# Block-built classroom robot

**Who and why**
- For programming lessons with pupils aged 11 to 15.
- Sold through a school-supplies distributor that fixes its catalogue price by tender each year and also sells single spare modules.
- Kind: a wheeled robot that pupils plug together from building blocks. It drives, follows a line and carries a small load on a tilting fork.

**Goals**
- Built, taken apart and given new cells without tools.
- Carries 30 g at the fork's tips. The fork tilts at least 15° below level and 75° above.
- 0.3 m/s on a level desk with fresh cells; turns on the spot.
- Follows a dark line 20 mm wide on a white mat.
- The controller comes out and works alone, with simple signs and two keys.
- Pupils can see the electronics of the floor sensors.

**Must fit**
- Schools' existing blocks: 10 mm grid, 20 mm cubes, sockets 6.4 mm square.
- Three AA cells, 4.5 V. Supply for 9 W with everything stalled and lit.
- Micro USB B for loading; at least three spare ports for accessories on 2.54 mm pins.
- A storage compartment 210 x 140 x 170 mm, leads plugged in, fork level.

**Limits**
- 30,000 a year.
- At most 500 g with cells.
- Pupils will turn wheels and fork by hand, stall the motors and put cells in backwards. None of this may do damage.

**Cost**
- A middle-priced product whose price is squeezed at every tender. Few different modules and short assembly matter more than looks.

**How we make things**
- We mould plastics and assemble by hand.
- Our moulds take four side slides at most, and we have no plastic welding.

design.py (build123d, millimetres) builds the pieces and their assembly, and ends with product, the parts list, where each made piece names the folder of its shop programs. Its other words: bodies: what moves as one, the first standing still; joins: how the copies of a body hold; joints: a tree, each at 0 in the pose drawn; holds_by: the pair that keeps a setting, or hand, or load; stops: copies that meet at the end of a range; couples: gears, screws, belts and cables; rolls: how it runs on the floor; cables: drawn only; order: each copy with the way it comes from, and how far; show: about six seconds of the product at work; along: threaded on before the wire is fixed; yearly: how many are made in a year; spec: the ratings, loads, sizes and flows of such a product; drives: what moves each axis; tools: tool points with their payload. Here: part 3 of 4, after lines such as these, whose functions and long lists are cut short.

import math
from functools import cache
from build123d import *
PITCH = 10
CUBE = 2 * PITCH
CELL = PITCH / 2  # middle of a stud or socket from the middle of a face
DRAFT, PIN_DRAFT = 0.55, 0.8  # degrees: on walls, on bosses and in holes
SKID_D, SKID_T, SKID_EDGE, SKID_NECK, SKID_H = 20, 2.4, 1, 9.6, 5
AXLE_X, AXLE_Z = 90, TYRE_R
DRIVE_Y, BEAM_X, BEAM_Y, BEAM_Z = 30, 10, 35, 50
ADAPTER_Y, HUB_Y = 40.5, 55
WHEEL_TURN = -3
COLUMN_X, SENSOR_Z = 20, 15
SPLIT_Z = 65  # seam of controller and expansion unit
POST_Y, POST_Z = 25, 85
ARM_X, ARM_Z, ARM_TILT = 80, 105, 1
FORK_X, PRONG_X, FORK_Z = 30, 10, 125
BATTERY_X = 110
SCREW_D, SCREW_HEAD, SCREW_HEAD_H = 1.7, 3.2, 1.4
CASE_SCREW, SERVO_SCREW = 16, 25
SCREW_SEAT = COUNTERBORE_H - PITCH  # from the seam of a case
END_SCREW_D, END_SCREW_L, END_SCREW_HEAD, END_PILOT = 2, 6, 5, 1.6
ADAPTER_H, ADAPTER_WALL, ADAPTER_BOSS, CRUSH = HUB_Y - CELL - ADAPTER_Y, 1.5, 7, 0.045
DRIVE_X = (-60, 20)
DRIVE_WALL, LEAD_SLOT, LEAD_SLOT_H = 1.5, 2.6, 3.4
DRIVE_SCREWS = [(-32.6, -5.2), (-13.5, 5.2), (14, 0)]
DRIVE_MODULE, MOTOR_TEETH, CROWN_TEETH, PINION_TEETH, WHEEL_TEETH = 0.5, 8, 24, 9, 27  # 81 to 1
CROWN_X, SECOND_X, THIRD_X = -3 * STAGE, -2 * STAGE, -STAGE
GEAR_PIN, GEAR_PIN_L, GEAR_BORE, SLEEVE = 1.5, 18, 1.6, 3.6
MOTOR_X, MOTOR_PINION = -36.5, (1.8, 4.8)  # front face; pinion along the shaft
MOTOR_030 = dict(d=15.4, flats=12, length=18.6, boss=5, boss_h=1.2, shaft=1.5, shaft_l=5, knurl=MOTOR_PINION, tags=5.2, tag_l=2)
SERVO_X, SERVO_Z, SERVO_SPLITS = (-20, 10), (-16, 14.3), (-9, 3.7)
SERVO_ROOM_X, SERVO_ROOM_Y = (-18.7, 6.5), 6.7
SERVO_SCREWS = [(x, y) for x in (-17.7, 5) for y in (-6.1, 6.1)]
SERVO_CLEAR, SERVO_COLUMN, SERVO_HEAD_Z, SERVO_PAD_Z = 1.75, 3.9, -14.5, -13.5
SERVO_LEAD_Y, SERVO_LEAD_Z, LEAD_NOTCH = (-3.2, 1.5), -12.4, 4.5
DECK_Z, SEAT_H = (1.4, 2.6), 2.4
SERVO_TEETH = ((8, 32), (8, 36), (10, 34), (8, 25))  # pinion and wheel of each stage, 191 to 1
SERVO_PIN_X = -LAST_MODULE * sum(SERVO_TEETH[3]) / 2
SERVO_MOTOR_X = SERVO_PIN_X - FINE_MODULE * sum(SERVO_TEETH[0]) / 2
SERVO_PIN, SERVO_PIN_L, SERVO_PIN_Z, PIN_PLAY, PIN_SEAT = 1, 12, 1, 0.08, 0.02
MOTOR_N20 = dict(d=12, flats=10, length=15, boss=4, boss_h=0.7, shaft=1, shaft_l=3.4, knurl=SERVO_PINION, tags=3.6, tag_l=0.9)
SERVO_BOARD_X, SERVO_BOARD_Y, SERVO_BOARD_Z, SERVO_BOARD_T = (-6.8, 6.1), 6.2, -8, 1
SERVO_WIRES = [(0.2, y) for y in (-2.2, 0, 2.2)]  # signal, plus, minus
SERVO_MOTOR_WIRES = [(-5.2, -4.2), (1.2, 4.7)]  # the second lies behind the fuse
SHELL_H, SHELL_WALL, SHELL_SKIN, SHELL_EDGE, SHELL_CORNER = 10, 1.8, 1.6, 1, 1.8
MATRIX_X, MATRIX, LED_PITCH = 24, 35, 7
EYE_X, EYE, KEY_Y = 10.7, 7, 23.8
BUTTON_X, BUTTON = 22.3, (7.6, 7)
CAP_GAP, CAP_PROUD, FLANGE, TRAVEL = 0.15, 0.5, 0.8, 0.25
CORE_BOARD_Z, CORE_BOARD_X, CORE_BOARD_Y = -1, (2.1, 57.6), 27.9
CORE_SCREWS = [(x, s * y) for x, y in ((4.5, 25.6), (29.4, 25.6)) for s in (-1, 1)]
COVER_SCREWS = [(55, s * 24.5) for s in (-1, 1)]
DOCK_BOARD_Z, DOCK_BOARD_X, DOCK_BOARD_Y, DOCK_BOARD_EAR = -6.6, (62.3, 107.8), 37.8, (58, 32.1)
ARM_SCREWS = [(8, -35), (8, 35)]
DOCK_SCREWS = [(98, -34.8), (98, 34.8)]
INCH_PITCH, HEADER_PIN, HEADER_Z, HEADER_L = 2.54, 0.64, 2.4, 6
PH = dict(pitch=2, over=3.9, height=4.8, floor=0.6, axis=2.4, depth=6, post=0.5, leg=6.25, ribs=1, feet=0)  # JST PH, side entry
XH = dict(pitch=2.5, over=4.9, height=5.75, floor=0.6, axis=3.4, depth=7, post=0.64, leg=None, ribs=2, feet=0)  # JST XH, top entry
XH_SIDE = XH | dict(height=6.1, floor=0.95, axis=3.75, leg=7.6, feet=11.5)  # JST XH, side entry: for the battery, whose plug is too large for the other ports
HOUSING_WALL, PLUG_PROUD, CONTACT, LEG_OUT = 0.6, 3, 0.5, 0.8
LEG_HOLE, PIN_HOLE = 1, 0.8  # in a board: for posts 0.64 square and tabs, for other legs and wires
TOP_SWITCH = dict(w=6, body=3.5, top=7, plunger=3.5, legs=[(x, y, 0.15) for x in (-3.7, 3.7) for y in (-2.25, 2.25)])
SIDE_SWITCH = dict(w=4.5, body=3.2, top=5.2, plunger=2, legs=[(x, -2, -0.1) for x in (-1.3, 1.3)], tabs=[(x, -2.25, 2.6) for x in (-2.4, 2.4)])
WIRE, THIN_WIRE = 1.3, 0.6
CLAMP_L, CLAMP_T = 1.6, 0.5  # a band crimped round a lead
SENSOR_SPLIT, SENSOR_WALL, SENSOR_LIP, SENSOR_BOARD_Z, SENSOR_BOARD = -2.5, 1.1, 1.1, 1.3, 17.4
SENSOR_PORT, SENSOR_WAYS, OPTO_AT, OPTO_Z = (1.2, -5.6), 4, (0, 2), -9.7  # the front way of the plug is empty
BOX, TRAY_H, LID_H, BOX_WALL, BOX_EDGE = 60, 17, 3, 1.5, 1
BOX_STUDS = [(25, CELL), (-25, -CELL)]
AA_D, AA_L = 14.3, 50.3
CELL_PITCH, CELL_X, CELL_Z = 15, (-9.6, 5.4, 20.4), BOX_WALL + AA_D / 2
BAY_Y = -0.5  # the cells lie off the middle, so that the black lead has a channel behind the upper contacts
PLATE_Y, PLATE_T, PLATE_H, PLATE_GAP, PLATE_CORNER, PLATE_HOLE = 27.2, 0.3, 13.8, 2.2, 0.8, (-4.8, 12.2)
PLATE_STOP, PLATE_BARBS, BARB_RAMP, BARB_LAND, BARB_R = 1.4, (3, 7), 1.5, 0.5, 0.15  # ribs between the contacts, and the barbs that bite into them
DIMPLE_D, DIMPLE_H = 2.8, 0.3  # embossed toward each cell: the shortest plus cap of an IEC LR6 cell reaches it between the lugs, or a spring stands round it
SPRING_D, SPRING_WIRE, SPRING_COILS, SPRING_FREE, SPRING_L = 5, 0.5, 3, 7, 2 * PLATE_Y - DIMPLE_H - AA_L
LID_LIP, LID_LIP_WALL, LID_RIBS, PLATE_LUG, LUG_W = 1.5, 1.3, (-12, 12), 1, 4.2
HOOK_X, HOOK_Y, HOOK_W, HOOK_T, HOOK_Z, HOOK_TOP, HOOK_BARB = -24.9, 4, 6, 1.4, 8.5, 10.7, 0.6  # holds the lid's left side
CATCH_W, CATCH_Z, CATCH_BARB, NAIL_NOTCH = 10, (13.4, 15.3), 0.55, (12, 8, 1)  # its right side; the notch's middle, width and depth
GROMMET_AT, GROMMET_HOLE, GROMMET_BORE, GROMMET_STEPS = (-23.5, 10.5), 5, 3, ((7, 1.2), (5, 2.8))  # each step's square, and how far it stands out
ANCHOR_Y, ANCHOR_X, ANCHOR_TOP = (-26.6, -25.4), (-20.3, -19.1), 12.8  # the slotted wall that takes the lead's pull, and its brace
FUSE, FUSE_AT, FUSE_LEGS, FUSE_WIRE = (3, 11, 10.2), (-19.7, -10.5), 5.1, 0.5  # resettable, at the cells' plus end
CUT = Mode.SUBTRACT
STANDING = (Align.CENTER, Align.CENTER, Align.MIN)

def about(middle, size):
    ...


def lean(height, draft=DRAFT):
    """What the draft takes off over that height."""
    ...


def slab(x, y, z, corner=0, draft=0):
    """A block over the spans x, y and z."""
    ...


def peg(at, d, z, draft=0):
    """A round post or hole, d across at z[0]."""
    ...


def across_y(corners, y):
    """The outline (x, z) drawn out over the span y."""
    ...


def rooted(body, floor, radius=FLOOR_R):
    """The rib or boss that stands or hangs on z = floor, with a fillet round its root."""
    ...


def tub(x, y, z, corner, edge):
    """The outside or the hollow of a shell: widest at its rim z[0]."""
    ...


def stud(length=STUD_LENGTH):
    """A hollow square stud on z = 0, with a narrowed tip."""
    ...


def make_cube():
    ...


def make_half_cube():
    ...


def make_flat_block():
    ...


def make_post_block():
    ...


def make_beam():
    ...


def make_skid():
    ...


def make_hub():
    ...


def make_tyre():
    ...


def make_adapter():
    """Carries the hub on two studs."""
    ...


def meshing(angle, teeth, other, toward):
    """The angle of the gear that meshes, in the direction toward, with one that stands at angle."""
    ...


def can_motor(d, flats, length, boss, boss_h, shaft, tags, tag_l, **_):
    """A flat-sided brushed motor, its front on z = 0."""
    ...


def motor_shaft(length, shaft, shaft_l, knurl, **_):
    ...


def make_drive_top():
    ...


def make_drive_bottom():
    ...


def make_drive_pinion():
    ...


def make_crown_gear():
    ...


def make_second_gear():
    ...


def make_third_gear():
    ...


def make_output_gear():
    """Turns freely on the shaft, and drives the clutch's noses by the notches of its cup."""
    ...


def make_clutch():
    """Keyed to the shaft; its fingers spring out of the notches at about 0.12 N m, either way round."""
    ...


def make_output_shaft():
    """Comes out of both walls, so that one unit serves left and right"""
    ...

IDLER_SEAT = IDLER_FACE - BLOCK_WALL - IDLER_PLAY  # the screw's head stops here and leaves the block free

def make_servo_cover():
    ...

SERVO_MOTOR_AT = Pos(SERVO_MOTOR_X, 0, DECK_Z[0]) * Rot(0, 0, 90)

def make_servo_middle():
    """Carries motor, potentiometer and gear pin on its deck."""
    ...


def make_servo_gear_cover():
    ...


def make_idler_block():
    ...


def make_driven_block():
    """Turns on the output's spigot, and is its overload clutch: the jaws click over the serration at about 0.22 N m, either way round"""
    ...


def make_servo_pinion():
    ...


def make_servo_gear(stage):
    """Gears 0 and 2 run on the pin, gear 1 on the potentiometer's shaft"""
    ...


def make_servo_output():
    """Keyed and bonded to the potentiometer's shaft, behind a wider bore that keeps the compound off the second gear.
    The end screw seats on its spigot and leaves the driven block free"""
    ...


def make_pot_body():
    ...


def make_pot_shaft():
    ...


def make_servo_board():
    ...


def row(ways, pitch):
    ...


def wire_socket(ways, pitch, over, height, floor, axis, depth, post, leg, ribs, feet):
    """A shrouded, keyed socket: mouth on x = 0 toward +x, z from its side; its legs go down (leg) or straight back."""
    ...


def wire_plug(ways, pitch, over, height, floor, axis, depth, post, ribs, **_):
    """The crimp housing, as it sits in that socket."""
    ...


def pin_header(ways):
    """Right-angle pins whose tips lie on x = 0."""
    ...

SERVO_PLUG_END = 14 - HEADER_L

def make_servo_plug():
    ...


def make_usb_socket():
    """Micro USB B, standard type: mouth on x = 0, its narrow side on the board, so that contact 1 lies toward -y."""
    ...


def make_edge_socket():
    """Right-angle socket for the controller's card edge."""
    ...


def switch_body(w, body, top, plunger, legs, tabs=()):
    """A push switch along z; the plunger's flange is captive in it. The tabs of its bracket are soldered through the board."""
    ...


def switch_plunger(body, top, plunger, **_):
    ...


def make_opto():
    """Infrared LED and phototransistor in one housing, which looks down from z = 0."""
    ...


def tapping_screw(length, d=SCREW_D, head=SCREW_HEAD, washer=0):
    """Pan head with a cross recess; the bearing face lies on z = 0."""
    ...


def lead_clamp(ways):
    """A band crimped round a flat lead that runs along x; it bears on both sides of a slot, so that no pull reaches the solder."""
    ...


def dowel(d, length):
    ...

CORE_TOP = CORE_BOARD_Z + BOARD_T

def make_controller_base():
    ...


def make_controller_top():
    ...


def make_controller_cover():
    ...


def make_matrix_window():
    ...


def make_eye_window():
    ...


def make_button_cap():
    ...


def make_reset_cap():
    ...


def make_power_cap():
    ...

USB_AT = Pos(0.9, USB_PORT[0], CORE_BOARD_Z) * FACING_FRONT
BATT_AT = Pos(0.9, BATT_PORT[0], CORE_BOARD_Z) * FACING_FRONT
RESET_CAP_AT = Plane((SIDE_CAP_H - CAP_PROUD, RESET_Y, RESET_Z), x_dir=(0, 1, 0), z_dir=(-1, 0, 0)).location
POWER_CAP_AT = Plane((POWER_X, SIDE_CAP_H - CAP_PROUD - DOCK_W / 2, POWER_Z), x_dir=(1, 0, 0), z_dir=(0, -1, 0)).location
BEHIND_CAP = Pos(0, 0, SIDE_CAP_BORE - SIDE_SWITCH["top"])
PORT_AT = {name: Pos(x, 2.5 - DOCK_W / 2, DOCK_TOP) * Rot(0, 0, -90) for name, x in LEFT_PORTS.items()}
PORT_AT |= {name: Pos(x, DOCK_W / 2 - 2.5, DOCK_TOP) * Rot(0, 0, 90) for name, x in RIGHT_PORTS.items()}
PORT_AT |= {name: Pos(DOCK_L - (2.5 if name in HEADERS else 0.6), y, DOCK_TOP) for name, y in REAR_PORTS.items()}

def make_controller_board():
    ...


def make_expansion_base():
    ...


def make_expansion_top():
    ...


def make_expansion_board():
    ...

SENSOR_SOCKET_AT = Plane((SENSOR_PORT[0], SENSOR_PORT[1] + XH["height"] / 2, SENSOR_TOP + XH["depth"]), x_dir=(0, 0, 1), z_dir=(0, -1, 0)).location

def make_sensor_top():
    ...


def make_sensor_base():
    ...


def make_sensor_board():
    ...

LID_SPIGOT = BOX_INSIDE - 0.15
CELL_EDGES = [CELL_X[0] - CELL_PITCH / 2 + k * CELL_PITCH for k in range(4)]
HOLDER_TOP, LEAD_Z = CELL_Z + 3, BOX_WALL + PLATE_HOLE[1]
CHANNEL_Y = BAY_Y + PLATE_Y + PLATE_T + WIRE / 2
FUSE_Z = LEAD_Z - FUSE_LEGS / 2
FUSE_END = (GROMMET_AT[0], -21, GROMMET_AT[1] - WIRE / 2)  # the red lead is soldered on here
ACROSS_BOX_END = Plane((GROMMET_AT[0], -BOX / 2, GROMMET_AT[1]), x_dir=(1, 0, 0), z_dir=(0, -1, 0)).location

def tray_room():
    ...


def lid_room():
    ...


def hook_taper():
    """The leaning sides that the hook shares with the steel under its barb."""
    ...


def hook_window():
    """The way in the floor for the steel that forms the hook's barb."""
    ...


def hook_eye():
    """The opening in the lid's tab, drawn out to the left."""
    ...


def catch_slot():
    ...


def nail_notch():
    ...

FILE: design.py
@cache
def make_battery_tray():
    holders, anchor, wall = (BOX_WALL, HOLDER_TOP), (BOX_WALL, ANCHOR_TOP), BOX / 2 - 1
    with BuildPart() as tray:
        add(tub(about(0, BOX), about(0, BOX), (TRAY_H, 0), SHELL_CORNER, BOX_EDGE))
        add(tray_room(), mode=CUT)
        add([rooted(slab(about(x, 1.1), about(BAY_Y, 2 * PLATE_Y - 8), (BOX_WALL, CELL_Z - 2), draft=DRAFT), BOX_WALL) for x in CELL_EDGES[:3]])
        for s in (-1, 1):  # each plate stands between ribs on the wall and lugs in front, which only a cell's plus cap reaches past
            face = BAY_Y + s * PLATE_Y
            add([slab(about(x, 1.2), (face + s * PLATE_T, s * wall), holders, draft=DRAFT) for x in CELL_X])
            add([slab((x - LUG_W / 2, min(x + LUG_W / 2, wall)), (face - s * PLATE_LUG, face), holders, draft=DRAFT) for x in CELL_EDGES])
            add([slab(about(x, PLATE_STOP), (face - s * 0.5, s * wall), holders, draft=DRAFT) for x in (CELL_EDGES[0], CELL_EDGES[2 if s > 0 else 1], CELL_EDGES[3])])
        add([slab(about(x, 1), (CHANNEL_Y + WIRE / 2, wall), (HOLDER_TOP, HOLDER_TOP + 2)) for x in CELL_X])  # nubs that pinch the black lead in its channel
        add([slab((-wall, ANCHOR_X[1]), ANCHOR_Y, anchor, draft=DRAFT), slab(ANCHOR_X, (-wall, ANCHOR_Y[1] - 0.1), anchor, draft=DRAFT)])
        add(slab(about(GROMMET_AT[0], WIRE + 0.1), about(sum(ANCHOR_Y) / 2, 2), (ANCHOR_TOP, GROMMET_AT[1] - WIRE), draft=DRAFT), mode=CUT)
        add(slab((FUSE_AT[0] - 3, CELL_EDGES[0]), about(FUSE_AT[1], 1.2), (BOX_WALL, CELL_Z), draft=DRAFT))  # cradles the fuse
        add(slab(about(FUSE_AT[0], FUSE[0] + 0.2), about(FUSE_AT[1], 2), (CELL_Z, FUSE_Z - FUSE[2] / 2 - 0.1)), mode=CUT)
        tip = HOOK_X + HOOK_BARB + lean(HOOK_Z)
        add(slab((HOOK_X - HOOK_T - lean(HOOK_Z), tip), about(HOOK_Y, PITCH), (BOX_WALL, HOOK_TOP), draft=DRAFT) & hook_taper())
        add(across_y([(tip, HOOK_Z + 0.5), (tip, HOOK_TOP), (HOOK_X - 0.3, HOOK_TOP)], about(HOOK_Y, PITCH)), mode=CUT)  # lead-in
        add([hook_window(), catch_slot(), nail_notch()], mode=CUT)
        add(ACROSS_BOX_END * peg((0, 0), GROMMET_HOLE, (1, -BOX_WALL - 0.5)), mode=CUT)
        add([Pos(*at) * Rot(180, 0, 0) * stud() for at in BOX_STUDS])
    return tray.part


@cache
def make_battery_lid():
    """Snaps on straight. Prised up at the notch, its right catch ramps out and its tab swings off the hook."""
    top, lip = TRAY_H + LID_H, LID_SPIGOT
    (low, high), barb = CATCH_Z, lip / 2 + CATCH_BARB
    with BuildPart() as lid:
        add(tub(about(0, BOX), about(0, BOX), (TRAY_H, top), SHELL_CORNER, BOX_EDGE))
        add(slab(about(0, lip), about(0, lip), (TRAY_H, TRAY_H - LID_LIP), 0.7))
        add(lid_room(), mode=CUT)
        add([slab((CELL_EDGES[0], lip / 2 - 0.5), about(y, 1), (top - BOX_WALL, CELL_Z + AA_D / 2 + 0.35)) for y in LID_RIBS])  # hold the cells down
        add(slab((HOOK_X, HOOK_X + HOOK_T), about(HOOK_Y, HOOK_W + 4), (top - BOX_WALL, HOOK_Z - 2), draft=DRAFT))  # tab
        add(hook_eye(), mode=CUT)
        back, root = lip / 2 - LID_LIP_WALL, TRAY_H - LID_LIP
        add(across_y([(back, root), (back, low + 0.1), (lip / 2, low + 0.1), (barb, high - 0.9), (barb, high - 0.65), (lip / 2, high), (lip / 2, root)], about(0, CATCH_W)))  # catch
    return lid.part


def plate_width(cells):
    return cells * CELL_PITCH - PLATE_GAP


def plate_outline(cells):
    """Corners (x, y, radius) of a contact, with two barbs on each edge."""
    half, side = plate_width(cells) / 2, []
    for y in PLATE_BARBS:
        tip = half + (PLATE_GAP - PLATE_STOP) / 2 + lean(y) + CRUSH
        side += [(half, y - BARB_RAMP, 0), (tip, y, 0), (tip, y + BARB_LAND, BARB_R), (half, y + BARB_LAND, BARB_R)]
    side = [(half, 0, PLATE_CORNER), *side, (half, PLATE_H, PLATE_CORNER)]
    return side + [(-x, y, r) for x, y, r in side[::-1]]


def plate_dimples(cells):
    """Where the cells' axes meet a contact."""
    return [(x, AA_D / 2) for x in row(cells, CELL_PITCH)]


def contact_plate(cells):
    """Lies flat, its lower edge on y = 0 and the cells below it; the hole takes a lead"""
    corners = plate_outline(cells)
    with BuildPart() as plate:
        with BuildSketch() as outline:
            Polygon(*[(x, y) for x, y, _ in corners], align=None)
            for x, y, r in corners:
                if r:
                    fillet(outline.vertices().sort_by_distance((x, y, 0))[0], r)
        extrude(amount=PLATE_T)
        for face, mode in ((0, Mode.ADD), (PLATE_T, CUT)):
            add([peg(at, DIMPLE_D + 2 * DIMPLE_H, (face, face - DIMPLE_H), 45) for at in plate_dimples(cells)], mode=mode)
        if cells == 1:
            add(peg(PLATE_HOLE, LEG_HOLE, (0, PLATE_T)), mode=CUT)
    return plate.part


def make_end_contact():
    return contact_plate(1)


def make_bridge_contact():
    return contact_plate(2)


def make_cell_spring():
    with BuildPart() as spring:
        Cylinder(SPRING_D / 2, SPRING_L, align=STANDING)
        Cylinder(SPRING_D / 2 - SPRING_WIRE, SPRING_L, align=STANDING, mode=CUT)
    return spring.part


def make_cell():
    """IEC LR6"""
    with BuildPart() as cell:
        Cylinder(AA_D / 2, AA_L - 1.2, align=STANDING)
        chamfer(cell.edges().filter_by(GeomType.CIRCLE), 0.4)
        Cylinder(2.55, AA_L, align=STANDING)
    return cell.part


def make_grommet():
    """Along z, out of the wall from its outer face."""
    inner = -BOX_WALL - lean(TRAY_H - GROMMET_AT[1]) - 0.05
    with BuildPart() as grommet:
        add([slab(about(0, size), about(0, size), (0, out), 0.4) for size, out in GROMMET_STEPS])
        add([peg((0, 0), GROMMET_HOLE, (inner, 0)), peg((0, 0), GROMMET_HOLE + 1.2, (inner, inner - 1.2), 25)])
        add(peg((0, 0), GROMMET_BORE, (-CELL, CELL)), mode=CUT)
    return grommet.part

def make_fuse():
    """As it lies in the box: one leg is bent to the plus contact's hole, the other to the red lead."""
    (x, y), face, hole = FUSE_AT, BAY_Y - PLATE_Y + FUSE_WIRE / 2, CELL_X[0] + PLATE_HOLE[0]
    foot, low = y - FUSE[1] / 2, LEAD_Z - FUSE_LEGS
    legs = ([(x, foot + 1, LEAD_Z), (x, face, LEAD_Z), (hole, face, LEAD_Z), (hole, face - 0.85, LEAD_Z)],
            [(x, foot + 1, low), (x, foot - 1.5, low), (FUSE_END[0], FUSE_END[1] + 1.5, FUSE_END[2]), FUSE_END])
    with BuildPart() as fuse:
        add(slab(about(x, FUSE[0]), about(y, FUSE[1]), about(FUSE_Z, FUSE[2])))
        fillet(fuse.edges(), 1.2)
        for points in legs:
            with BuildLine() as leg:
                FilletPolyline(*points, radius=FUSE_WIRE * 0.7)
            with BuildSketch(Plane(points[0], z_dir=(0, -1, 0))):
                Circle(FUSE_WIRE / 2)
            sweep(path=leg.line)
    return fuse.part


# ======== Where the pieces stand

def cube_at(middle, way, offset):
    """A cube or half cube whose stud points that way and stands at offset from its middle."""
    return Plane(middle, x_dir=Vector(offset).rotate(Axis((0, 0, 0), way), -45), z_dir=way).location


UP, DOWN, LEFT, RIGHT, AHEAD, BACK = (0, 0, 1), (0, 0, -1), (0, -1, 0), (0, 1, 0), (-1, 0, 0), (1, 0, 0)
SIDES = (-1, 1)  # left, right
TO_LEFT, TO_RIGHT, UPSIDE_DOWN = Rot(90, 0, 0), Rot(-90, 0, 0), Rot(180, 0, 0)
CHASSIS = Pos(0, 0, SPLIT_Z)
ARM_AXIS = Pos(ARM_X, 0, ARM_Z)
ARM = ARM_AXIS * Rot(0, ARM_TILT, 0) * ARM_AXIS.inverse()
SERVO, SERVO_STILL = ARM * ARM_AXIS * TO_RIGHT, ARM_AXIS * TO_RIGHT
BATTERY = Plane((BATTERY_X, 0, ARM_Z), x_dir=RIGHT, z_dir=BACK).location
DRIVES = [Pos(AXLE_X, s * DRIVE_Y, AXLE_Z) for s in SIDES]
SENSORS = [Pos(COLUMN_X - CUBE, s * CUBE, SENSOR_Z) for s in SIDES]
WHEELS = [Pos(AXLE_X, s * HUB_Y, AXLE_Z) * Rot(0, WHEEL_TURN, 0) * turn for s, turn in zip(SIDES, (TO_LEFT, TO_RIGHT))]
END_BLOCKS = [Pos(ARM_X, s * POST_Y, ARM_Z) * turn for s, turn in zip(SIDES, (TO_LEFT, TO_RIGHT))]
BUTTONS = [CHASSIS * Pos(BUTTON_X, s * KEY_Y) for s in SIDES]
SIDE_CAPS = [CHASSIS * RESET_CAP_AT, CHASSIS * POWER_CAP_AT]

RED_CUBES = [
    cube_at((COLUMN_X, 0, SENSOR_Z + PITCH), UP, (-1, 1, 0)),
    cube_at((COLUMN_X - CUBE, 0, SENSOR_Z), BACK, (0, -1, 1)),
    *[ARM * cube_at((FORK_X, y, FORK_Z), RIGHT if y < 0 else LEFT, (x, 0, 1)) for y, x in ((-30, -1), (-10, -1), (10, 1), (30, 1))],
    *[ARM * cube_at((PRONG_X, s * 30, FORK_Z), (0, -s, 0), (-s, 0, -1)) for s in SIDES],
]
WHITE_CUBES = [ARM * cube_at((PRONG_X, s * PITCH, FORK_Z - PITCH), BACK, (0, 1, 1)) for s in SIDES]
BLACK_CUBE = ARM * cube_at((PRONG_X, 0, FORK_Z + PITCH), UP, (-1, -1, 0))
HALF_CUBES = [
    *[cube_at((COLUMN_X, 0, z), UP, (1, -1, 0)) for z in (SKID_H + CELL, BEAM_Z - PITCH)],
    ARM * cube_at((FORK_X, 0, ARM_Z + CELL), UP, (-1, 1, 0)),  # under the fork
]
FLAT_BLOCKS = [
    Pos(COLUMN_X, -PITCH, BEAM_Z) * Rot(0, 0, -90),
    Pos(COLUMN_X, PITCH, BEAM_Z) * Rot(0, 0, 180),
    *[Pos(CUBE, 0, 0) * at for at in END_BLOCKS],
    ARM * Pos(FORK_X + CUBE, 0, ARM_Z + CELL),
]
POSTS = [Pos(ARM_X, 0, POST_Z) * Rot(0, 0, turn) * Pos(0, -POST_Y, 0) * TO_LEFT * Rot(0, 0, -90) for turn in (0, 180)]

# Each gear stands so that its teeth lie in its neighbour's gaps
THIRD_TURN = meshing(WHEEL_TURN, WHEEL_TEETH, PINION_TEETH, 180)
SECOND_TURN = meshing(THIRD_TURN, WHEEL_TEETH, PINION_TEETH, 180)
CROWN_TURN = meshing(SECOND_TURN, WHEEL_TEETH, PINION_TEETH, 180)
MOTOR_TURN = (CROWN_TURN - 180) * CROWN_TEETH / MOTOR_TEETH + 180 / MOTOR_TEETH
DRIVE_GEARS = [TO_RIGHT * Pos(x, 0) * Rot(0, 0, turn) for x, turn in ((CROWN_X, CROWN_TURN), (SECOND_X, SECOND_TURN), (THIRD_X, THIRD_TURN), (0, WHEEL_TURN))]
DRIVE_MOTOR = Plane((MOTOR_X, 0, 0), x_dir=RIGHT, z_dir=BACK).location
SERVO_TURNS = [-ARM_TILT]  # from the output back to the motor
for (pinion, wheel), toward in zip(SERVO_TEETH[::-1], (180, 0, 180, 180)):
    SERVO_TURNS.append(meshing(SERVO_TURNS[-1], wheel, pinion, toward))
SERVO_GEARS = [SERVO * Pos(x, 0) * Rot(0, 0, turn) for x, turn in zip((SERVO_PIN_X, 0, SERVO_PIN_X), SERVO_TURNS[3:0:-1])]
SERVO_ROTOR = SERVO * Pos(SERVO_MOTOR_X, 0, DECK_Z[0]) * Rot(0, 0, SERVO_TURNS[4])

CASE_SCREWS = [drive * Pos(*at, SCREW_SEAT) * UPSIDE_DOWN for drive in DRIVES for at in DRIVE_SCREWS]
CASE_SCREWS += [CHASSIS * Pos(*at, SCREW_SEAT) * UPSIDE_DOWN for at in CORE_SCREWS + COVER_SCREWS + ARM_SCREWS + DOCK_SCREWS]
SERVO_CLAMP_AT = Pos(SERVO_ROOM_X[1] - 0.1 - CLAMP_L, sum(SERVO_LEAD_Y) / 2, SERVO_LEAD_Z + WIRE / 2)
BATTERY_CLAMP_AT = Pos(GROMMET_AT[0], ANCHOR_Y[1] - lean(GROMMET_AT[1] - BOX_WALL - WIRE - CLAMP_T), GROMMET_AT[1]) * Rot(0, 0, 90) * Rot(90, 0, 0)
PLUS_WAY = (-1, 1, -1)  # the cells lie head to tail
CELLS = [BATTERY * Plane((x, BAY_Y + s * (PLATE_Y - DIMPLE_H - AA_L), CELL_Z), z_dir=(0, s, 0)).location for x, s in zip(CELL_X, PLUS_WAY)]


def plate_at(x, s):
    return BATTERY * Plane((x, BAY_Y + s * PLATE_Y, BOX_WALL), x_dir=(-s, 0, 0), z_dir=(0, s, 0)).location


END_CONTACTS, BRIDGE_CONTACTS = [plate_at(CELL_X[0], -1), plate_at(CELL_X[2], 1)], [plate_at(CELL_EDGES[1], 1), plate_at(CELL_EDGES[2], -1)]
TWO_WAY, THREE_WAY, PIN_PORTS = ("M1", "M2"), ("P0", "P1"), ("P16", "P15", "P14", "P2", "P13")

if __name__ == "__main__":
    case_screw, servo_screw, end_screw = tapping_screw(CASE_SCREW), tapping_screw(SERVO_SCREW), tapping_screw(END_SCREW_L, END_SCREW_D, 3.6, END_SCREW_HEAD)
    drive_motor, drive_rotor, gear_pin = can_motor(**MOTOR_030), motor_shaft(**MOTOR_030), dowel(GEAR_PIN, GEAR_PIN_L)
    socket_2, socket_3, plug_2, plug_3, header_3 = wire_socket(2, **PH), wire_socket(3, **PH), wire_plug(2, **PH), wire_plug(3, **PH), pin_header(3)
    top_switch, top_plunger, side_switch, side_plunger = switch_body(**TOP_SWITCH), switch_plunger(**TOP_SWITCH), switch_body(**SIDE_SWITCH), switch_plunger(**SIDE_SWITCH)
    sensor_board, sensor_socket, sensor_plug, opto = make_sensor_board(), wire_socket(SENSOR_WAYS, **XH), wire_plug(SENSOR_WAYS, **XH), make_opto()
    cell, spring, end_contact, bridge_contact, battery_socket = make_cell(), make_cell_spring(), make_end_contact(), make_bridge_contact(), wire_socket(2, **XH_SIDE)
    assembly = Compound(children=[
        CHASSIS * make_expansion_base(),  # Expansion base-1
        CHASSIS * make_expansion_top(),  # Expansion top-1
        CHASSIS * Pos(0, 0, DOCK_BOARD_Z) * make_expansion_board(),  # Expansion board-1
        CHASSIS * make_edge_socket(),  # Card-edge socket-1
        *[CHASSIS * PORT_AT[name] * header_3 for name in PIN_PORTS],  # Port header
        CHASSIS * PORT_AT["I2C"] * pin_header(4),  # Bus header-1
        *[CHASSIS * PORT_AT[name] * socket_2 for name in TWO_WAY],  # Two-way socket
        *[CHASSIS * at * battery_socket for at in (PORT_AT["BATT"], BATT_AT)],  # Battery socket
        *[CHASSIS * PORT_AT[name] * socket_3 for name in THREE_WAY],  # Three-way socket
        *[CHASSIS * PORT_AT[name] * plug_2 for name in TWO_WAY],  # Two-way plug
        *[CHASSIS * PORT_AT[name] * plug_3 for name in THREE_WAY],  # Three-way plug
        CHASSIS * PORT_AT["BATT"] * wire_plug(2, **XH_SIDE),  # Battery plug-1
        CHASSIS * PORT_AT["P13"] * make_servo_plug(),  # Servo plug-1
        SIDE_CAPS[1] * make_power_cap(),  # Power cap-1
        SIDE_CAPS[1] * BEHIND_CAP * side_switch,  # Power switch-1
        SIDE_CAPS[1] * BEHIND_CAP * side_plunger,  # Power plunger-1
        CHASSIS * make_controller_base(),  # Controller base-1
        CHASSIS * make_controller_top(),  # Controller top-1
        CHASSIS * make_controller_cover(),  # Controller cover-1
        CHASSIS * Pos(0, 0, CORE_BOARD_Z) * make_controller_board(),  # Controller board-1
        CHASSIS * Pos(MATRIX_X, 0) * make_matrix_window(),  # Matrix window-1
        *[CHASSIS * Pos(EYE_X, s * KEY_Y) * make_eye_window() for s in SIDES],  # Small window
        *[at * make_button_cap() for at in BUTTONS],  # Button cap
        *[at * Pos(0, 0, CORE_TOP) * top_switch for at in BUTTONS],  # Button switch
        *[at * Pos(0, 0, CORE_TOP) * top_plunger for at in BUTTONS],  # Button plunger
        SIDE_CAPS[0] * make_reset_cap(),  # Reset cap-1
        SIDE_CAPS[0] * BEHIND_CAP * side_switch,  # Reset switch-1
        SIDE_CAPS[0] * BEHIND_CAP * side_plunger,  # Reset plunger-1
        CHASSIS * USB_AT * make_usb_socket(),  # USB socket-1
        *[at * case_screw for at in CASE_SCREWS],  # Case screw
        *[Pos(BEAM_X, s * BEAM_Y, BEAM_Z) * make_beam() for s in SIDES],  # Beam
        *[at * make_drive_top() for at in DRIVES],  # Drive top
        *[at * make_drive_bottom() for at in DRIVES],  # Drive bottom
        *[at * DRIVE_MOTOR * drive_motor for at in DRIVES],  # Drive motor
        *[at * DRIVE_MOTOR * drive_rotor for at in DRIVES],  # Drive motor shaft
        *[at * DRIVE_MOTOR * Rot(0, 0, MOTOR_TURN) * make_drive_pinion() for at in DRIVES],  # Drive pinion
        *[at * DRIVE_GEARS[0] * make_crown_gear() for at in DRIVES],  # Crown gear
        *[at * DRIVE_GEARS[1] * make_second_gear() for at in DRIVES],  # Second gear
        *[at * DRIVE_GEARS[2] * make_third_gear() for at in DRIVES],  # Third gear
        *[at * DRIVE_GEARS[3] * make_output_gear() for at in DRIVES],  # Output gear
        *[at * DRIVE_GEARS[3] * make_clutch() for at in DRIVES],  # Clutch
        *[at * DRIVE_GEARS[3] * make_output_shaft() for at in DRIVES],  # Output shaft
        *[at * gear * Pos(0, 0, -GEAR_PIN_L / 2) * gear_pin for at in DRIVES for gear in DRIVE_GEARS[:3]],  # Gear pin
        *[at * Pos(0, 0, ADAPTER_Y - HUB_Y) * make_adapter() for at in WHEELS],  # Wheel adapter
        *[at * make_hub() for at in WHEELS],  # Hub
        *[at * make_tyre() for at in WHEELS],  # Tyre
        *[at * make_cube() for at in RED_CUBES],  # Red cube
        *[at * make_cube() for at in WHITE_CUBES],  # White cube
        BLACK_CUBE * make_cube(),  # Black cube-1
        *[at * make_half_cube() for at in HALF_CUBES],  # Half cube
        *[at * make_flat_block() for at in FLAT_BLOCKS],  # Flat block
        *[at * make_post_block() for at in POSTS],  # Post block
        Pos(COLUMN_X - CELL, -CELL) * make_skid(),  # Skid-1
        *[at * make_sensor_top() for at in SENSORS],  # Sensor top
        *[at * make_sensor_base() for at in SENSORS],  # Sensor base
        *[at * Pos(0, 0, SENSOR_BOARD_Z) * sensor_board for at in SENSORS],  # Sensor board
        *[at * Pos(*OPTO_AT, OPTO_Z) * opto for at in SENSORS],  # Reflex sensor
        *[at * SENSOR_SOCKET_AT * sensor_socket for at in SENSORS],  # Sensor socket
        *[at * SENSOR_SOCKET_AT * sensor_plug for at in SENSORS],  # Sensor plug
        END_BLOCKS[0] * make_idler_block(),  # Idler block-1
        END_BLOCKS[1] * make_driven_block(),  # Driven block-1
        *[at * end_screw for at in (SERVO * Pos(0, 0, IDLER_SEAT) * UPSIDE_DOWN, SERVO_STILL * Pos(0, 0, -IDLER_SEAT))],  # End screw
        SERVO * make_servo_cover(),  # Servo cover-1
        SERVO * make_servo_middle(),  # Servo middle-1
        SERVO * make_servo_gear_cover(),  # Servo gear cover-1
        *[SERVO * Pos(*at, SERVO_HEAD_Z) * UPSIDE_DOWN * servo_screw for at in SERVO_SCREWS],  # Servo screw
        SERVO * SERVO_MOTOR_AT * can_motor(**MOTOR_N20),  # Servo motor-1
        SERVO_ROTOR * motor_shaft(**MOTOR_N20),  # Servo motor shaft-1
        SERVO_ROTOR * make_servo_pinion(),  # Servo pinion-1
        SERVO_GEARS[0] * make_servo_gear(0),  # Servo first gear-1
        SERVO_GEARS[1] * make_servo_gear(1),  # Servo second gear-1
        SERVO_GEARS[2] * make_servo_gear(2),  # Servo third gear-1
        SERVO_STILL * make_servo_output(),  # Servo output gear-1
        SERVO * Pos(SERVO_PIN_X, 0, SERVO_PIN_Z) * dowel(SERVO_PIN, SERVO_PIN_L),  # Servo pin-1
        SERVO * make_pot_body(),  # Potentiometer-1
        SERVO_STILL * make_pot_shaft(),  # Potentiometer shaft-1
        SERVO * Pos(0, 0, SERVO_BOARD_Z - SERVO_BOARD_T) * make_servo_board(),  # Servo board-1
        SERVO * SERVO_CLAMP_AT * lead_clamp(3),  # Servo cable clamp-1
        BATTERY * BATTERY_CLAMP_AT * lead_clamp(2),  # Battery cable clamp-1
        BATTERY * make_battery_tray(),  # Battery tray-1
        BATTERY * make_battery_lid(),  # Battery lid-1
        BATTERY * ACROSS_BOX_END * make_grommet(),  # Grommet-1
        BATTERY * make_fuse(),  # Battery fuse-1
        *[at * end_contact for at in END_CONTACTS],  # End contact
        *[at * bridge_contact for at in BRIDGE_CONTACTS],  # Bridge contact
        *[at * Pos(0, 0, -SPRING_L) * spring for at in CELLS],  # Cell spring
        *[at * cell for at in CELLS],  # Cell
    ])


# ======== Leads

def spot(place, *point):
    return (place * Pos(*point)).position


def heading(place, way):
    return spot(place, *way) - place.position


def wire(colour, points, on_arm=0, d=WIRE):
    """One wire through the points, the first on_arm of which move with the arm."""
    points = [Vector(point) for point in points]
    ways = [((points[min(k + 1, len(points) - 1)] - p).normalized() if k + 1 < len(points) else Vector()) + ((p - points[k - 1]).normalized() if k else Vector()) for k, p in enumerate(points)]
    return {"d": d, "finish": f"{colour} plastic", "through": [["arm" if k < on_arm else "chassis", tuple(p), tuple(way.normalized())] for k, (p, way) in enumerate(zip(points, ways))]}


def lead(colours, starts, route, ends, on_arm=0):
    """Wires that leave their terminals singly, run side by side along the route, and fan out to their contacts."""
    path = [Vector(point) for point in (starts[0][-1], *route, ends[0][0])]
    tangents = [(after - before).normalized() for before, after in zip(path, path[2:])]
    sides = [Vector(starts[-1][-1]) - Vector(starts[0][-1])]
    for tangent in tangents:
        sides.append((sides[-1] - tangent * sides[-1].dot(tangent)).normalized())
    last = Vector(ends[-1][0]) - Vector(ends[0][0])
    twist = math.degrees(math.atan2(sides[-1].cross(last).dot(tangents[-1]), sides[-1].dot(last)))
    sides = [side.rotate(Axis((0, 0, 0), tangent), twist * k / len(route)) for k, (side, tangent) in enumerate(zip(sides[1:], tangents), 1)]
    return [wire(colour, [*start, *[p + side * offset for p, side in zip(path[1:], sides)], *end], on_arm) for colour, start, end, offset in zip(colours, starts, ends, row(len(colours), WIRE))]


def into_plug(place, ways, kind=PH):
    return [[spot(place, x, y, kind["axis"]) for x in (PLUG_PROUD + 1, 0.1)] for y in row(ways, kind["pitch"])]


def motor_lead(k, route):
    """From the motor's tags along the slot in the case's front to its left corner."""
    tag, slot = MOTOR_X - MOTOR_030["length"] - MOTOR_030["tag_l"], DRIVE_X[0] + LEAD_SLOT / 2
    starts = [[spot(DRIVES[k], *p) for p in ((tag, y, 0), (slot, y - 2.5, z), (slot - 0.6, -9.6, z))] for y, z in ((MOTOR_030["tags"], WIRE / 2), (-MOTOR_030["tags"], -WIRE / 2))]
    return lead(("red", "black"), starts, route, into_plug(CHASSIS * PORT_AT[TWO_WAY[k]], 2))


def sensor_lead(k, route):
    starts = [points[::-1] for points in into_plug(SENSORS[k] * SENSOR_SOCKET_AT, SENSOR_WAYS, XH)[:3]]
    return lead(("grey", "black", "black"), starts, route, into_plug(CHASSIS * PORT_AT[THREE_WAY[k]], 3))


def servo_lead(route):
    under, out, straight = SERVO_BOARD_Z - SERVO_BOARD_T, SERVO_LEAD_Z + WIRE / 2, (SERVO_ROOM_X[1] - 2.4, SERVO_ROOM_X[1], SERVO_X[1] - 1, SERVO_X[1] + 1)
    starts = [[spot(SERVO, *p) for p in ((x, y, under), (x + 1.6, y * 0.8 - 0.4, out + 0.4), *[(along, sum(SERVO_LEAD_Y) / 2 + across, out) for along in straight])] for (x, y), across in zip(SERVO_WIRES, row(3, WIRE))]
    ends = [[spot(CHASSIS * PORT_AT["P13"], x, y, HEADER_Z) for x in (SERVO_PLUG_END + 1, SERVO_PLUG_END - 2.9)] for y in row(3, INCH_PITCH)]
    return lead(("grey", "black", "black"), starts, route, ends, on_arm=6)


def servo_motor_wires():
    under, tag = SERVO_BOARD_Z - SERVO_BOARD_T, DECK_Z[0] - MOTOR_N20["length"] - 0.6
    return [wire(colour, [spot(SERVO, *p) for p in ((x, y, under), (x - 0.4, y, tag + 2), (x - 2.6, y, tag), (SERVO_MOTOR_X + 0.7, math.copysign(MOTOR_N20["tags"], y), tag))], 4, THIN_WIRE)
            for colour, (x, y) in zip(("red", "black"), SERVO_MOTOR_WIRES)]


def battery_lead(route):
    """The red wire starts at the fuse. The black one runs behind the upper contacts and down beside the cells, clear of their way out."""
    (x, z), hole, channel = GROMMET_AT, CELL_X[2] - PLATE_HOLE[0], HOLDER_TOP + WIRE / 2 + 0.1
    minus = [(hole, CHANNEL_Y - WIRE / 2, LEAD_Z), (hole - 1.5, CHANNEL_Y, LEAD_Z - 0.6), *[(along, CHANNEL_Y, channel) for along in (*CELL_X[::-1], CELL_EDGES[0] - 2)],
             (-25, 25, 12.4), (-27.3, 18, 12), (-27.3, 4, 11.6), (-27, -6, 11.4), (-24.6, -16, 11.2), (x, FUSE_END[1], z + WIRE / 2)]
    starts = [[spot(BATTERY, *p) for p in (*inside, *[(x, y, z + across) for y in (-23.5, ANCHOR_Y[0], -BOX / 2 - 3.2)])] for inside, across in zip(([FUSE_END], minus), about(0, WIRE))]
    return lead(("red", "black"), starts, route, into_plug(CHASSIS * PORT_AT["BATT"], 2, XH_SIDE))


LEFT_MOTOR_ROUTE = [(25, -43.5, 32), (30, -45, 22.7), (43, -45, 12.2), (57, -44.5, 6.4), (72, -44, 3.6), (100, -42, 8), (126, -35, 28), (135, -30, 50), (134, -25, 57.5), (128, -16, 62), (120, -11, 62.4)]
RIGHT_MOTOR_ROUTE = [(24, 19, 32.5), (16.8, 21.5, 27), (14.6, 21.5, 19), (19, 18, 9), (30, 12.5, 3), (43.5, 12.7, 2.2), (55, 17.8, 2.2), (75, 20, 4), (100, 14, 14), (120, 5, 36), (125, 0, 54), (120, -1.5, 61.5)]
LEFT_SENSOR_ROUTE = [(5, -25, 33.4), (12, -24, 37), (20, -20.5, 38), (33, -13, 42), (60, -4, 49), (100, 7, 50), (117, 14, 51), (122, 16.5, 57), (118.5, 17.5, 62)]
RIGHT_SENSOR_ROUTE = [(4, 14.4, 33), (12, 14.4, 33.4), (24, 14.4, 36), (38, 14, 43), (62, 17, 48.5), (90, 18, 50.5), (117, 28, 51), (122, 28.5, 57), (118.5, 28.5, 62)]
SERVO_ROUTE = [(98, -12.5, 103.5), (104.5, -16, 95), (106.3, -26, 86.5), (107, -33.5, 80.5), (112, -36.5, 74.4), (121, -38, 70.6), (133, -39, 73.2), (143, -39, 83), (157, -38, 86.4),
               (171, -36, 79), (174, -34, 68), (162, -30, 61), (146, -26, 56.5), (130, -22, 60.4), (123, -20.7, 62)]
BATTERY_ROUTE = [(120.5, -19, 67.4), (122, -8, 67.5), (123, 2, 66), (119, 7, 64)]


# ======== The product

def copies(name, first, last=None):
    return [f"{name}-{k}" for k in (range(first, last + 1) if last else range(1, first + 1))]


def moulded(folder, finish, material="ABS"):
    return {"folder": folder, "material": material, "finish": finish}


def bought(name, finish, material, grams):
    return {"bought": name, "finish": finish, "material": material, "grams": grams}


def put(names, way=None, travel=25):
    step = {"put": [names] if isinstance(names, str) else names}
    return step | {"from": tuple(way), "travel": travel} if way else step


def group(name, *steps):
    return {"group": name, "steps": list(steps)}


def hinge(name, on, place, axis, moves=None):
    return {"name": name, "type": "hinge", "on": on, "moves": moves or name, "at": tuple(place.position), "axis": axis}


def geared(follows, drive, ratio, *between):
    return {"follows": follows, "drive": drive, "ratio": ratio, "between": list(between)}


WHITE, GREY, RED, NATURAL = "#f0eee8 plastic", "#a4a7a6 plastic", "#d4101e plastic", "#f4f1e4 plastic"
ACETAL, NYLON, FILLED_NYLON, PLATED = "acetal (POM)", "PA6", "PA6-GF30", "nickel"
DRIVE_MOTOR_NAME, SERVO_MOTOR_NAME = "brushed DC motor FF-030, 4.5 V, 9500 rpm, 1.5 mN m at stall, knurled shaft", "brushed DC motor FF-N20, 4.5 V, 16000 rpm, 1.6 mN m at stall, knurled shaft"
POT_NAME, BUTTON_NAME = "servo potentiometer 9 mm, 5k linear, 220 degrees, steel shaft 1.4 mm with a flatted tip", "tactile switch PTS645SM70, 12 V 50 mA, 1.6 N"
SIDE_SWITCH_NAME = "tactile switch 4.5 x 4.5, side push, with a through-hole bracket, 12 V 50 mA, 1.6 N"
HANDS = ("left", "right")
TRAIN = (("third gear", "Third gear", THIRD_X), ("second gear", "Second gear", SECOND_X), ("crown gear", "Crown gear", CROWN_X))
SERVO_TRAIN = ("Servo third gear", "Servo second gear", "Servo first gear")
KEYS = {"button A": ("Button cap-1", "Button plunger-1", "Button switch-1", BUTTONS[0]), "button B": ("Button cap-2", "Button plunger-2", "Button switch-2", BUTTONS[1]),
        "reset": ("Reset cap-1", "Reset plunger-1", "Reset switch-1", SIDE_CAPS[0]), "power": ("Power cap-1", "Power plunger-1", "Power switch-1", SIDE_CAPS[1])}
ARM_UP, ARM_AHEAD = heading(ARM, UP), heading(ARM, AHEAD)
TILT_RANGE = [-22, 90 - ARM_TILT]  # the servo turns 90 each way from level; in this build the fork meets the deck below -22


def drive_couples(k, hand):
    names = [(f"{hand} wheel", f"Output gear-{k}"), *[(f"{hand} {joint}", f"{piece}-{k}") for joint, piece, _ in TRAIN], (f"{hand} motor", f"Drive pinion-{k}")]
    ratios = [-WHEEL_TEETH / PINION_TEETH] * 3 + [CROWN_TEETH / MOTOR_TEETH]
    return [geared(fast[0], slow[0], ratio, fast[1], slow[1]) for slow, fast, ratio in zip(names, names[1:], ratios)]


def servo_couples():
    names = [*[(piece.lower(), f"{piece}-1") for piece in SERVO_TRAIN], ("servo motor", "Servo pinion-1")]
    first = geared(names[0][0], "tilt", SERVO_TEETH[3][1] / SERVO_TEETH[3][0], names[0][1], "Servo output gear-1")  # the case runs round the output gear
    return [first, *[geared(fast[0], slow[0], -wheel / pinion, fast[1], slow[1]) for slow, fast, (pinion, wheel) in zip(names, names[1:], SERVO_TEETH[2::-1])]]


def drive_order(k, hand):
    pins = copies("Gear pin", 3 * k - 2, 3 * k)[::-1]
    return [
        group(f"{hand} motor", put([f"Drive motor-{k}", f"Drive motor shaft-{k}"]), put(f"Drive pinion-{k}", BACK)),
        group(f"{hand} output", put(f"Output shaft-{k}"), put(f"Clutch-{k}", RIGHT), put(f"Output gear-{k}", RIGHT)),
        *[group(f"{hand} {joint}", put(f"{piece}-{k}"), put(pin, RIGHT)) for (joint, piece, _), pin in zip(TRAIN, pins)],
        group(f"{hand} train", put(f"@{hand} output"), *[put(f"@{hand} {joint}", AHEAD) for joint, _, _ in TRAIN], put(f"@{hand} motor", AHEAD)),  # meshed in a nest
        group(f"{hand} drive", put(f"Drive bottom-{k}"), put(f"@{hand} train", UP), put(f"Drive top-{k}", UP), put(copies("Case screw", 3 * k - 2, 3 * k), DOWN)),
        group(f"{hand} wheel", put(f"Hub-{k}"), put(f"Tyre-{k}", (0, SIDES[k - 1], 0))),
        group(f"{hand} sensor board", put(f"Sensor board-{k}"), put(f"Reflex sensor-{k}", DOWN), put(f"Sensor socket-{k}", UP)),
        group(f"{hand} sensor", put(f"Sensor base-{k}"), put(f"@{hand} sensor board", UP), put(f"Sensor top-{k}", UP)),
    ]


STUDS_IN = [
    *[(f"Beam-{k}", other) for k in (1, 2) for other in ("Expansion base-1", f"Drive top-{k}")],
    *[pair for k in (1, 2) for pair in ((f"Wheel adapter-{k}", f"Hub-{k}"), (f"Sensor top-{k}", "Red cube-2"), (f"Post block-{k}", "Expansion top-1"),
                                        (f"Flat block-{k}", "Controller base-1"), ("Battery tray-1", f"Flat block-{k + 2}"))],
    ("Flat block-1", "Flat block-2"), ("Half cube-2", "Flat block-1"), ("Red cube-1", "Half cube-2"), ("Half cube-1", "Red cube-1"), ("Skid-1", "Half cube-1"), ("Red cube-2", "Red cube-1"),
    ("Post block-1", "Idler block-1"), ("Post block-2", "Driven block-1"), ("Flat block-3", "Idler block-1"), ("Flat block-4", "Driven block-1"),
    ("Servo middle-1", "Flat block-5"), ("Flat block-5", "Half cube-3"), ("Half cube-3", "Red cube-5"), ("Red cube-3", "Red cube-4"), ("Red cube-4", "Red cube-5"), ("Red cube-6", "Red cube-5"),
    ("White cube-1", "Red cube-4"), ("White cube-2", "Red cube-5"), ("Red cube-7", "White cube-1"), ("Red cube-8", "White cube-2"),
]
WINDOWS = ["Matrix window-1", *copies("Small window", 2)]
PRESSED = [
    # A tyre is drawn at its free size and stretches over its hub; a plug is held by its contacts and friction bumps
    *[pair for k in (1, 2) for pair in ((f"Drive motor shaft-{k}", f"Drive pinion-{k}"), (f"Output shaft-{k}", f"Clutch-{k}"), (f"Output shaft-{k}", f"Wheel adapter-{k}"), (f"Hub-{k}", f"Tyre-{k}"),
                                        (f"Sensor plug-{k}", f"Sensor socket-{k}"), (f"Three-way plug-{k}", f"Three-way socket-{k}"))],
    *[(f"Two-way plug-{k}", f"Two-way socket-{k}") for k in (1, 2)], ("Battery plug-1", "Battery socket-1"), ("Port header-5", "Servo plug-1"),
    *[(window, "Controller top-1") for window in WINDOWS],
    *[(contact, "Battery tray-1") for contact in copies("End contact", 2) + copies("Bridge contact", 2)],  # by their barbs
    *[(plunger, cap) for cap, plunger, _, _ in KEYS.values()],  # a cap's flange keeps it in, however its fit falls
    ("Servo motor shaft-1", "Servo pinion-1"),
    ("Potentiometer-1", "Servo middle-1"),  # the fit only centres it: its flat keys it, and deck and board trap it
]
DOCK_PARTS = ["Card-edge socket-1", *copies("Port header", 5), "Bus header-1", *copies("Two-way socket", 2), "Battery socket-1", *copies("Three-way socket", 2)]
SOLDERED = [
    *[(part, "Expansion board-1") for part in (*DOCK_PARTS, "Power switch-1")],
    *[(part, "Controller board-1") for part in ("USB socket-1", "Battery socket-2", "Reset switch-1", *copies("Button switch", 2))],
    *[(f"{part}-{k}", f"Sensor board-{k}") for part in ("Reflex sensor", "Sensor socket") for k in (1, 2)],
    ("Potentiometer-1", "Servo board-1"), ("Cell spring-1", "Bridge contact-1"), ("Cell spring-2", "Bridge contact-2"), ("Cell spring-3", "End contact-2"), ("Battery fuse-1", "End contact-1"),
]

product = {
    "name": "Block-built school robot with tilting fork",
    "yearly": 30000,
    "pieces": {
        "Red cube": moulded("cube", RED),
        "White cube": moulded("cube", "#f6efe6 plastic"),
        "Black cube": moulded("cube", "#101210 plastic"),
        "Half cube": moulded("half_cube", "#1a2f9e plastic"),
        "Flat block": moulded("flat_block", "#8fe6d2 plastic"),
        "Post block": moulded("post_block", "#2b9bf0 plastic"),
        "Beam": moulded("beam", "#f7f2e2 plastic"),
        "Skid": moulded("skid", WHITE),
        "Hub": moulded("hub", RED),
        "Tyre": moulded("tyre", "black rubber", "rubber NR"),
        "Wheel adapter": moulded("wheel_adapter", "#c4c6c6 plastic"),
        "Drive top": moulded("drive_top", "#bcc1c2 plastic"),
        "Drive bottom": moulded("drive_bottom", "#bcc1c2 plastic"),
        "Drive pinion": moulded("drive_pinion", NATURAL, NYLON),
        "Crown gear": moulded("crown_gear", NATURAL, ACETAL),
        "Second gear": moulded("second_gear", NATURAL, NYLON),
        "Third gear": moulded("third_gear", NATURAL, ACETAL),

        "Output gear": moulded("output_gear", NATURAL, NYLON),
        "Clutch": moulded("clutch", NATURAL, ACETAL),
        "Output shaft": moulded("output_shaft", "zinc", "zinc"),
        "Servo cover": moulded("servo_cover", GREY),
        "Servo middle": moulded("servo_middle", GREY),
        "Servo gear cover": moulded("servo_gear_cover", GREY),
        "Idler block": moulded("idler_block", GREY),
        "Driven block": moulded("driven_block", GREY, ACETAL),
        "Servo pinion": moulded("servo_pinion", NATURAL, NYLON),
        "Servo first gear": moulded("servo_first_gear", NATURAL, NYLON),
        "Servo second gear": moulded("servo_second_gear", NATURAL, FILLED_NYLON),
        "Servo third gear": moulded("servo_third_gear", NATURAL, FILLED_NYLON),
        "Servo output gear": moulded("servo_output_gear", "zinc", "zinc"),
        "Controller base": moulded("controller_base", WHITE),
        "Controller top": moulded("controller_top", WHITE),
        "Controller cover": moulded("controller_cover", WHITE),
        "Matrix window": moulded("matrix_window", "clear", "PC"),
        "Small window": moulded("small_window", "clear", "PC"),
        "Button cap": moulded("button_cap", WHITE),
        "Reset cap": moulded("reset_cap", WHITE),
        "Power cap": moulded("power_cap", WHITE),
        "Expansion base": moulded("expansion_base", WHITE),
        "Expansion top": moulded("expansion_top", WHITE),
        "Sensor top": moulded("sensor_top", "clear", "PC"),
        "Sensor base": moulded("sensor_base", "clear", "PC"),
        "Battery tray": moulded("battery_tray", WHITE),
        "Battery lid": moulded("battery_lid", WHITE),
        "End contact": {"folder": "end_contact", "material": "spring steel", "finish": PLATED},
        "Bridge contact": {"folder": "bridge_contact", "material": "spring steel", "finish": PLATED},
        "Cell spring": {"folder": "cell_spring", "material": "spring steel", "finish": PLATED},
        **{f"{unit} board": {"folder": f"{unit.lower()}_board", "material": "FR4", "finish": f"{colour} plastic"} for unit, colour in (("Controller", "dark blue"), ("Expansion", "dark blue"), ("Sensor", "dark blue"), ("Servo", "green"))},
        "Drive motor": bought(DRIVE_MOTOR_NAME, "zinc steel", "steel", 10.5),
        "Drive motor shaft": bought(DRIVE_MOTOR_NAME, "steel", "steel", 0.3),
        "Servo motor": bought(SERVO_MOTOR_NAME, "zinc steel", "steel", 5),
        "Servo motor shaft": bought(SERVO_MOTOR_NAME, "steel", "steel", 0.1),
        "Potentiometer": bought(POT_NAME, "black plastic", "pa6", 0.6),
        "Potentiometer shaft": bought(POT_NAME, "steel", "steel", 0.2),
        "Button switch": bought(BUTTON_NAME, "black plastic", "pa6", 0.25),
        "Button plunger": bought(BUTTON_NAME, "grey plastic", "pom", 0.06),
        "Reset switch": bought(SIDE_SWITCH_NAME, "black plastic", "pa6", 0.15),
        "Reset plunger": bought(SIDE_SWITCH_NAME, "grey plastic", "pom", 0.02),
        "Power switch": bought(SIDE_SWITCH_NAME, "black plastic", "pa6", 0.15),
        "Power plunger": bought(SIDE_SWITCH_NAME, "grey plastic", "pom", 0.02),
        "Reflex sensor": bought("reflective optical sensor TCRT5000L on a spacer, 950 nm", "black plastic", "pc", 0.5),
        "USB socket": bought("micro USB B socket, standard type, with four through-hole shell legs", "steel", "steel", 0.3),
        "Card-edge socket": bought("card-edge socket 2 x 9, 2.54 mm, right angle, 3 A", "black plastic", "pbt", 4),
        "Port header": bought("pin header 1x3, 2.54 mm pitch, right angle", "black plastic", "pbt", 0.3),
        "Bus header": bought("pin header 1x4, 2.54 mm pitch, right angle", "black plastic", "pbt", 0.4),
        "Two-way socket": bought("wire-to-board socket JST S2B-PH, 2 A", "#eee4c0 plastic", "pa6", 0.2),
        "Three-way socket": bought("wire-to-board socket JST S3B-PH, 2 A", "#eee4c0 plastic", "pa6", 0.3),
        "Battery socket": bought("wire-to-board socket JST S2B-XH-A-1, 3 A", "#eee4c0 plastic", "pa6", 0.4),
        "Sensor socket": bought("wire-to-board socket JST B4B-XH, 3 A", "white plastic", "pa6", 0.5),
        "Two-way plug": bought("crimp plug JST PHR-2, 2 A", "white plastic", "pa6", 0.2),
        "Three-way plug": bought("crimp plug JST PHR-3, 2 A", "white plastic", "pa6", 0.3),
        "Battery plug": bought("crimp plug JST XHP-2, 3 A", "white plastic", "pa6", 0.3),
        "Sensor plug": bought("crimp plug JST XHP-4, 3 A", "white plastic", "pa6", 0.5),
        "Servo plug": bought("crimp plug 1x3, 2.54 mm pitch, 3 A", "black plastic", "pbt", 0.5),
        "Grommet": bought("rubber grommet with a square stepped sleeve, for a 5 mm hole, 5 x 3, 1.5 mm panel", "dark grey rubber", "rubber", 0.2),
        "Battery fuse": bought("resettable PTC fuse RUEF185, radial, 1.85 A hold, 3.7 A trip, 30 V", "yellow plastic", "pa6", 0.5),
        "Servo cable clamp": bought("crimp-on cable clamp for three flat wires of 1.3", "brass", "brass", 0.08),
        "Battery cable clamp": bought("crimp-on cable clamp for two flat wires of 1.3", "brass", "brass", 0.06),
        "Cell": {"bought": "CELL AA", "grams": 23},
        "Gear pin": {"bought": f"ISO2338 {GEAR_PIN}x{GEAR_PIN_L}"},
        "Servo pin": bought(f"hardened dowel pin {SERVO_PIN} m6 x {SERVO_PIN_L}, steel, ISO 8734", "ground steel", "hardened steel, 60 HRC", 0.07),
        "Case screw": {"bought": f"TAPPING {SCREW_D}x{CASE_SCREW}"},
        "Servo screw": {"bought": f"TAPPING {SCREW_D}x{SERVO_SCREW}"},
        "End screw": bought(f"washer-head tapping screw {END_SCREW_D} x {END_SCREW_L}", "blackened steel", "steel", 0.25) | {
            "threads": [{"male": True, "d": END_SCREW_D, "pitch": -0.9, "from": [0, 0, 0], "to": [0, 0, -END_SCREW_L]}]},
    },
    # A drive's output gear is listed with its wheel, and the servo's with the driven block; each slips in its clutch only when it is forced
    "bodies": {
        "chassis": ["Expansion base-1"],
        "arm": ["Servo middle-1", "Servo cover-1", "Servo gear cover-1", *copies("Servo screw", 4), "End screw-1", "Servo motor-1", "Servo pin-1", "Potentiometer-1", "Servo board-1", "Servo cable clamp-1",
                "Flat block-5", "Half cube-3", *copies("Red cube", 3, 8), *copies("White cube", 2), "Black cube-1"],
        **{piece.lower(): [f"{piece}-1"] for piece in SERVO_TRAIN},
        "servo motor": ["Servo motor shaft-1", "Servo pinion-1"],
        **{f"{hand} wheel": [f"{piece}-{k}" for piece in ("Output shaft", "Clutch", "Output gear", "Wheel adapter", "Hub", "Tyre")] for k, hand in enumerate(HANDS, 1)},
        **{f"{hand} {joint}": [f"{piece}-{k}"] for k, hand in enumerate(HANDS, 1) for joint, piece, _ in TRAIN},
        **{f"{hand} motor": [f"Drive motor shaft-{k}", f"Drive pinion-{k}"] for k, hand in enumerate(HANDS, 1)},
        **{name: [cap, plunger] for name, (cap, plunger, _, _) in KEYS.items()},
    },
    "joins": [
        *[[*pair, "press"] for pair in STUDS_IN + PRESSED],
        *[[*pair, "solder"] for pair in SOLDERED],
        ["Potentiometer shaft-1", "Servo output gear-1", "glue"],  # the flat drives it; a press fit in zinc would load the potentiometer far beyond what it bears
        *[[f"Sensor top-{k}", f"Sensor base-{k}", "snap"] for k in (1, 2)],
        ["Controller base-1", "Expansion base-1", "snap"],  # on rails, with two round detents that a hand pulls free
        ["Battery lid-1", "Battery tray-1", "snap"],
        ["Grommet-1", "Battery tray-1", "snap"],
        *[["Black cube-1", white, "rests"] for white in copies("White cube", 2)],
    ],
    "joints": [
        hinge("tilt", "chassis", ARM_AXIS, RIGHT, "arm") | {"range": TILT_RANGE},
        *[hinge(piece.lower(), "arm", place, RIGHT) for piece, place in zip(SERVO_TRAIN, SERVO_GEARS[::-1])],
        hinge("servo motor", "arm", SERVO_ROTOR, RIGHT),
        *[hinge(f"{hand} wheel", "chassis", drive, RIGHT) for hand, drive in zip(HANDS, DRIVES)],
        *[hinge(f"{hand} {joint}", "chassis", drive * Pos(x, 0), RIGHT) for hand, drive in zip(HANDS, DRIVES) for joint, _, x in TRAIN],
        *[hinge(f"{hand} motor", "chassis", drive * DRIVE_MOTOR, BACK) for hand, drive in zip(HANDS, DRIVES)],
        *[{"name": name, "type": "slide", "on": "chassis", "moves": name, "at": tuple(at.position), "axis": tuple(heading(at, DOWN)), "range": [0, TRAVEL], "holds_by": "hand"} for name, (_, _, _, at) in KEYS.items()],
    ],
    "stops": [{"joint": name, "at": end, "between": [plunger, switch]} for name, (_, plunger, switch, _) in KEYS.items() for end in (0, TRAVEL)],
    # All gears run in grease.
    "couples": [*servo_couples(), *[couple for k, hand in enumerate(HANDS, 1) for couple in drive_couples(k, hand)]],
    # Wheels: 1.5 mN m x 81 x 0.6 at stall, 9500 rpm / 81. Arm: 1.6 mN m x 191 x 0.6, less 7% for its fuse, at stall, 16000 rpm / 191. Rated is half of stall.
    "drives": [
        {"joint": "tilt", "by": ["Servo motor-1", "Servo motor shaft-1"], "rated": 0.085, "peak": 0.17, "speed": 500, "brake": False},
        *[{"joint": f"{hand} wheel", "by": [f"Drive motor-{k}", f"Drive motor shaft-{k}"], "rated": 0.035, "peak": 0.07, "speed": 700, "brake": False} for k, hand in enumerate(HANDS, 1)],
    ],
    "tools": [{"on": "White cube-1", "at": tuple(spot(ARM, PRONG_X - PITCH, 0, FORK_Z)), "payload_kg": 0.03}],
    "rolls": {"along": AHEAD, "wheels": [["left wheel", "Tyre-1"], ["right wheel", "Tyre-2"]]},
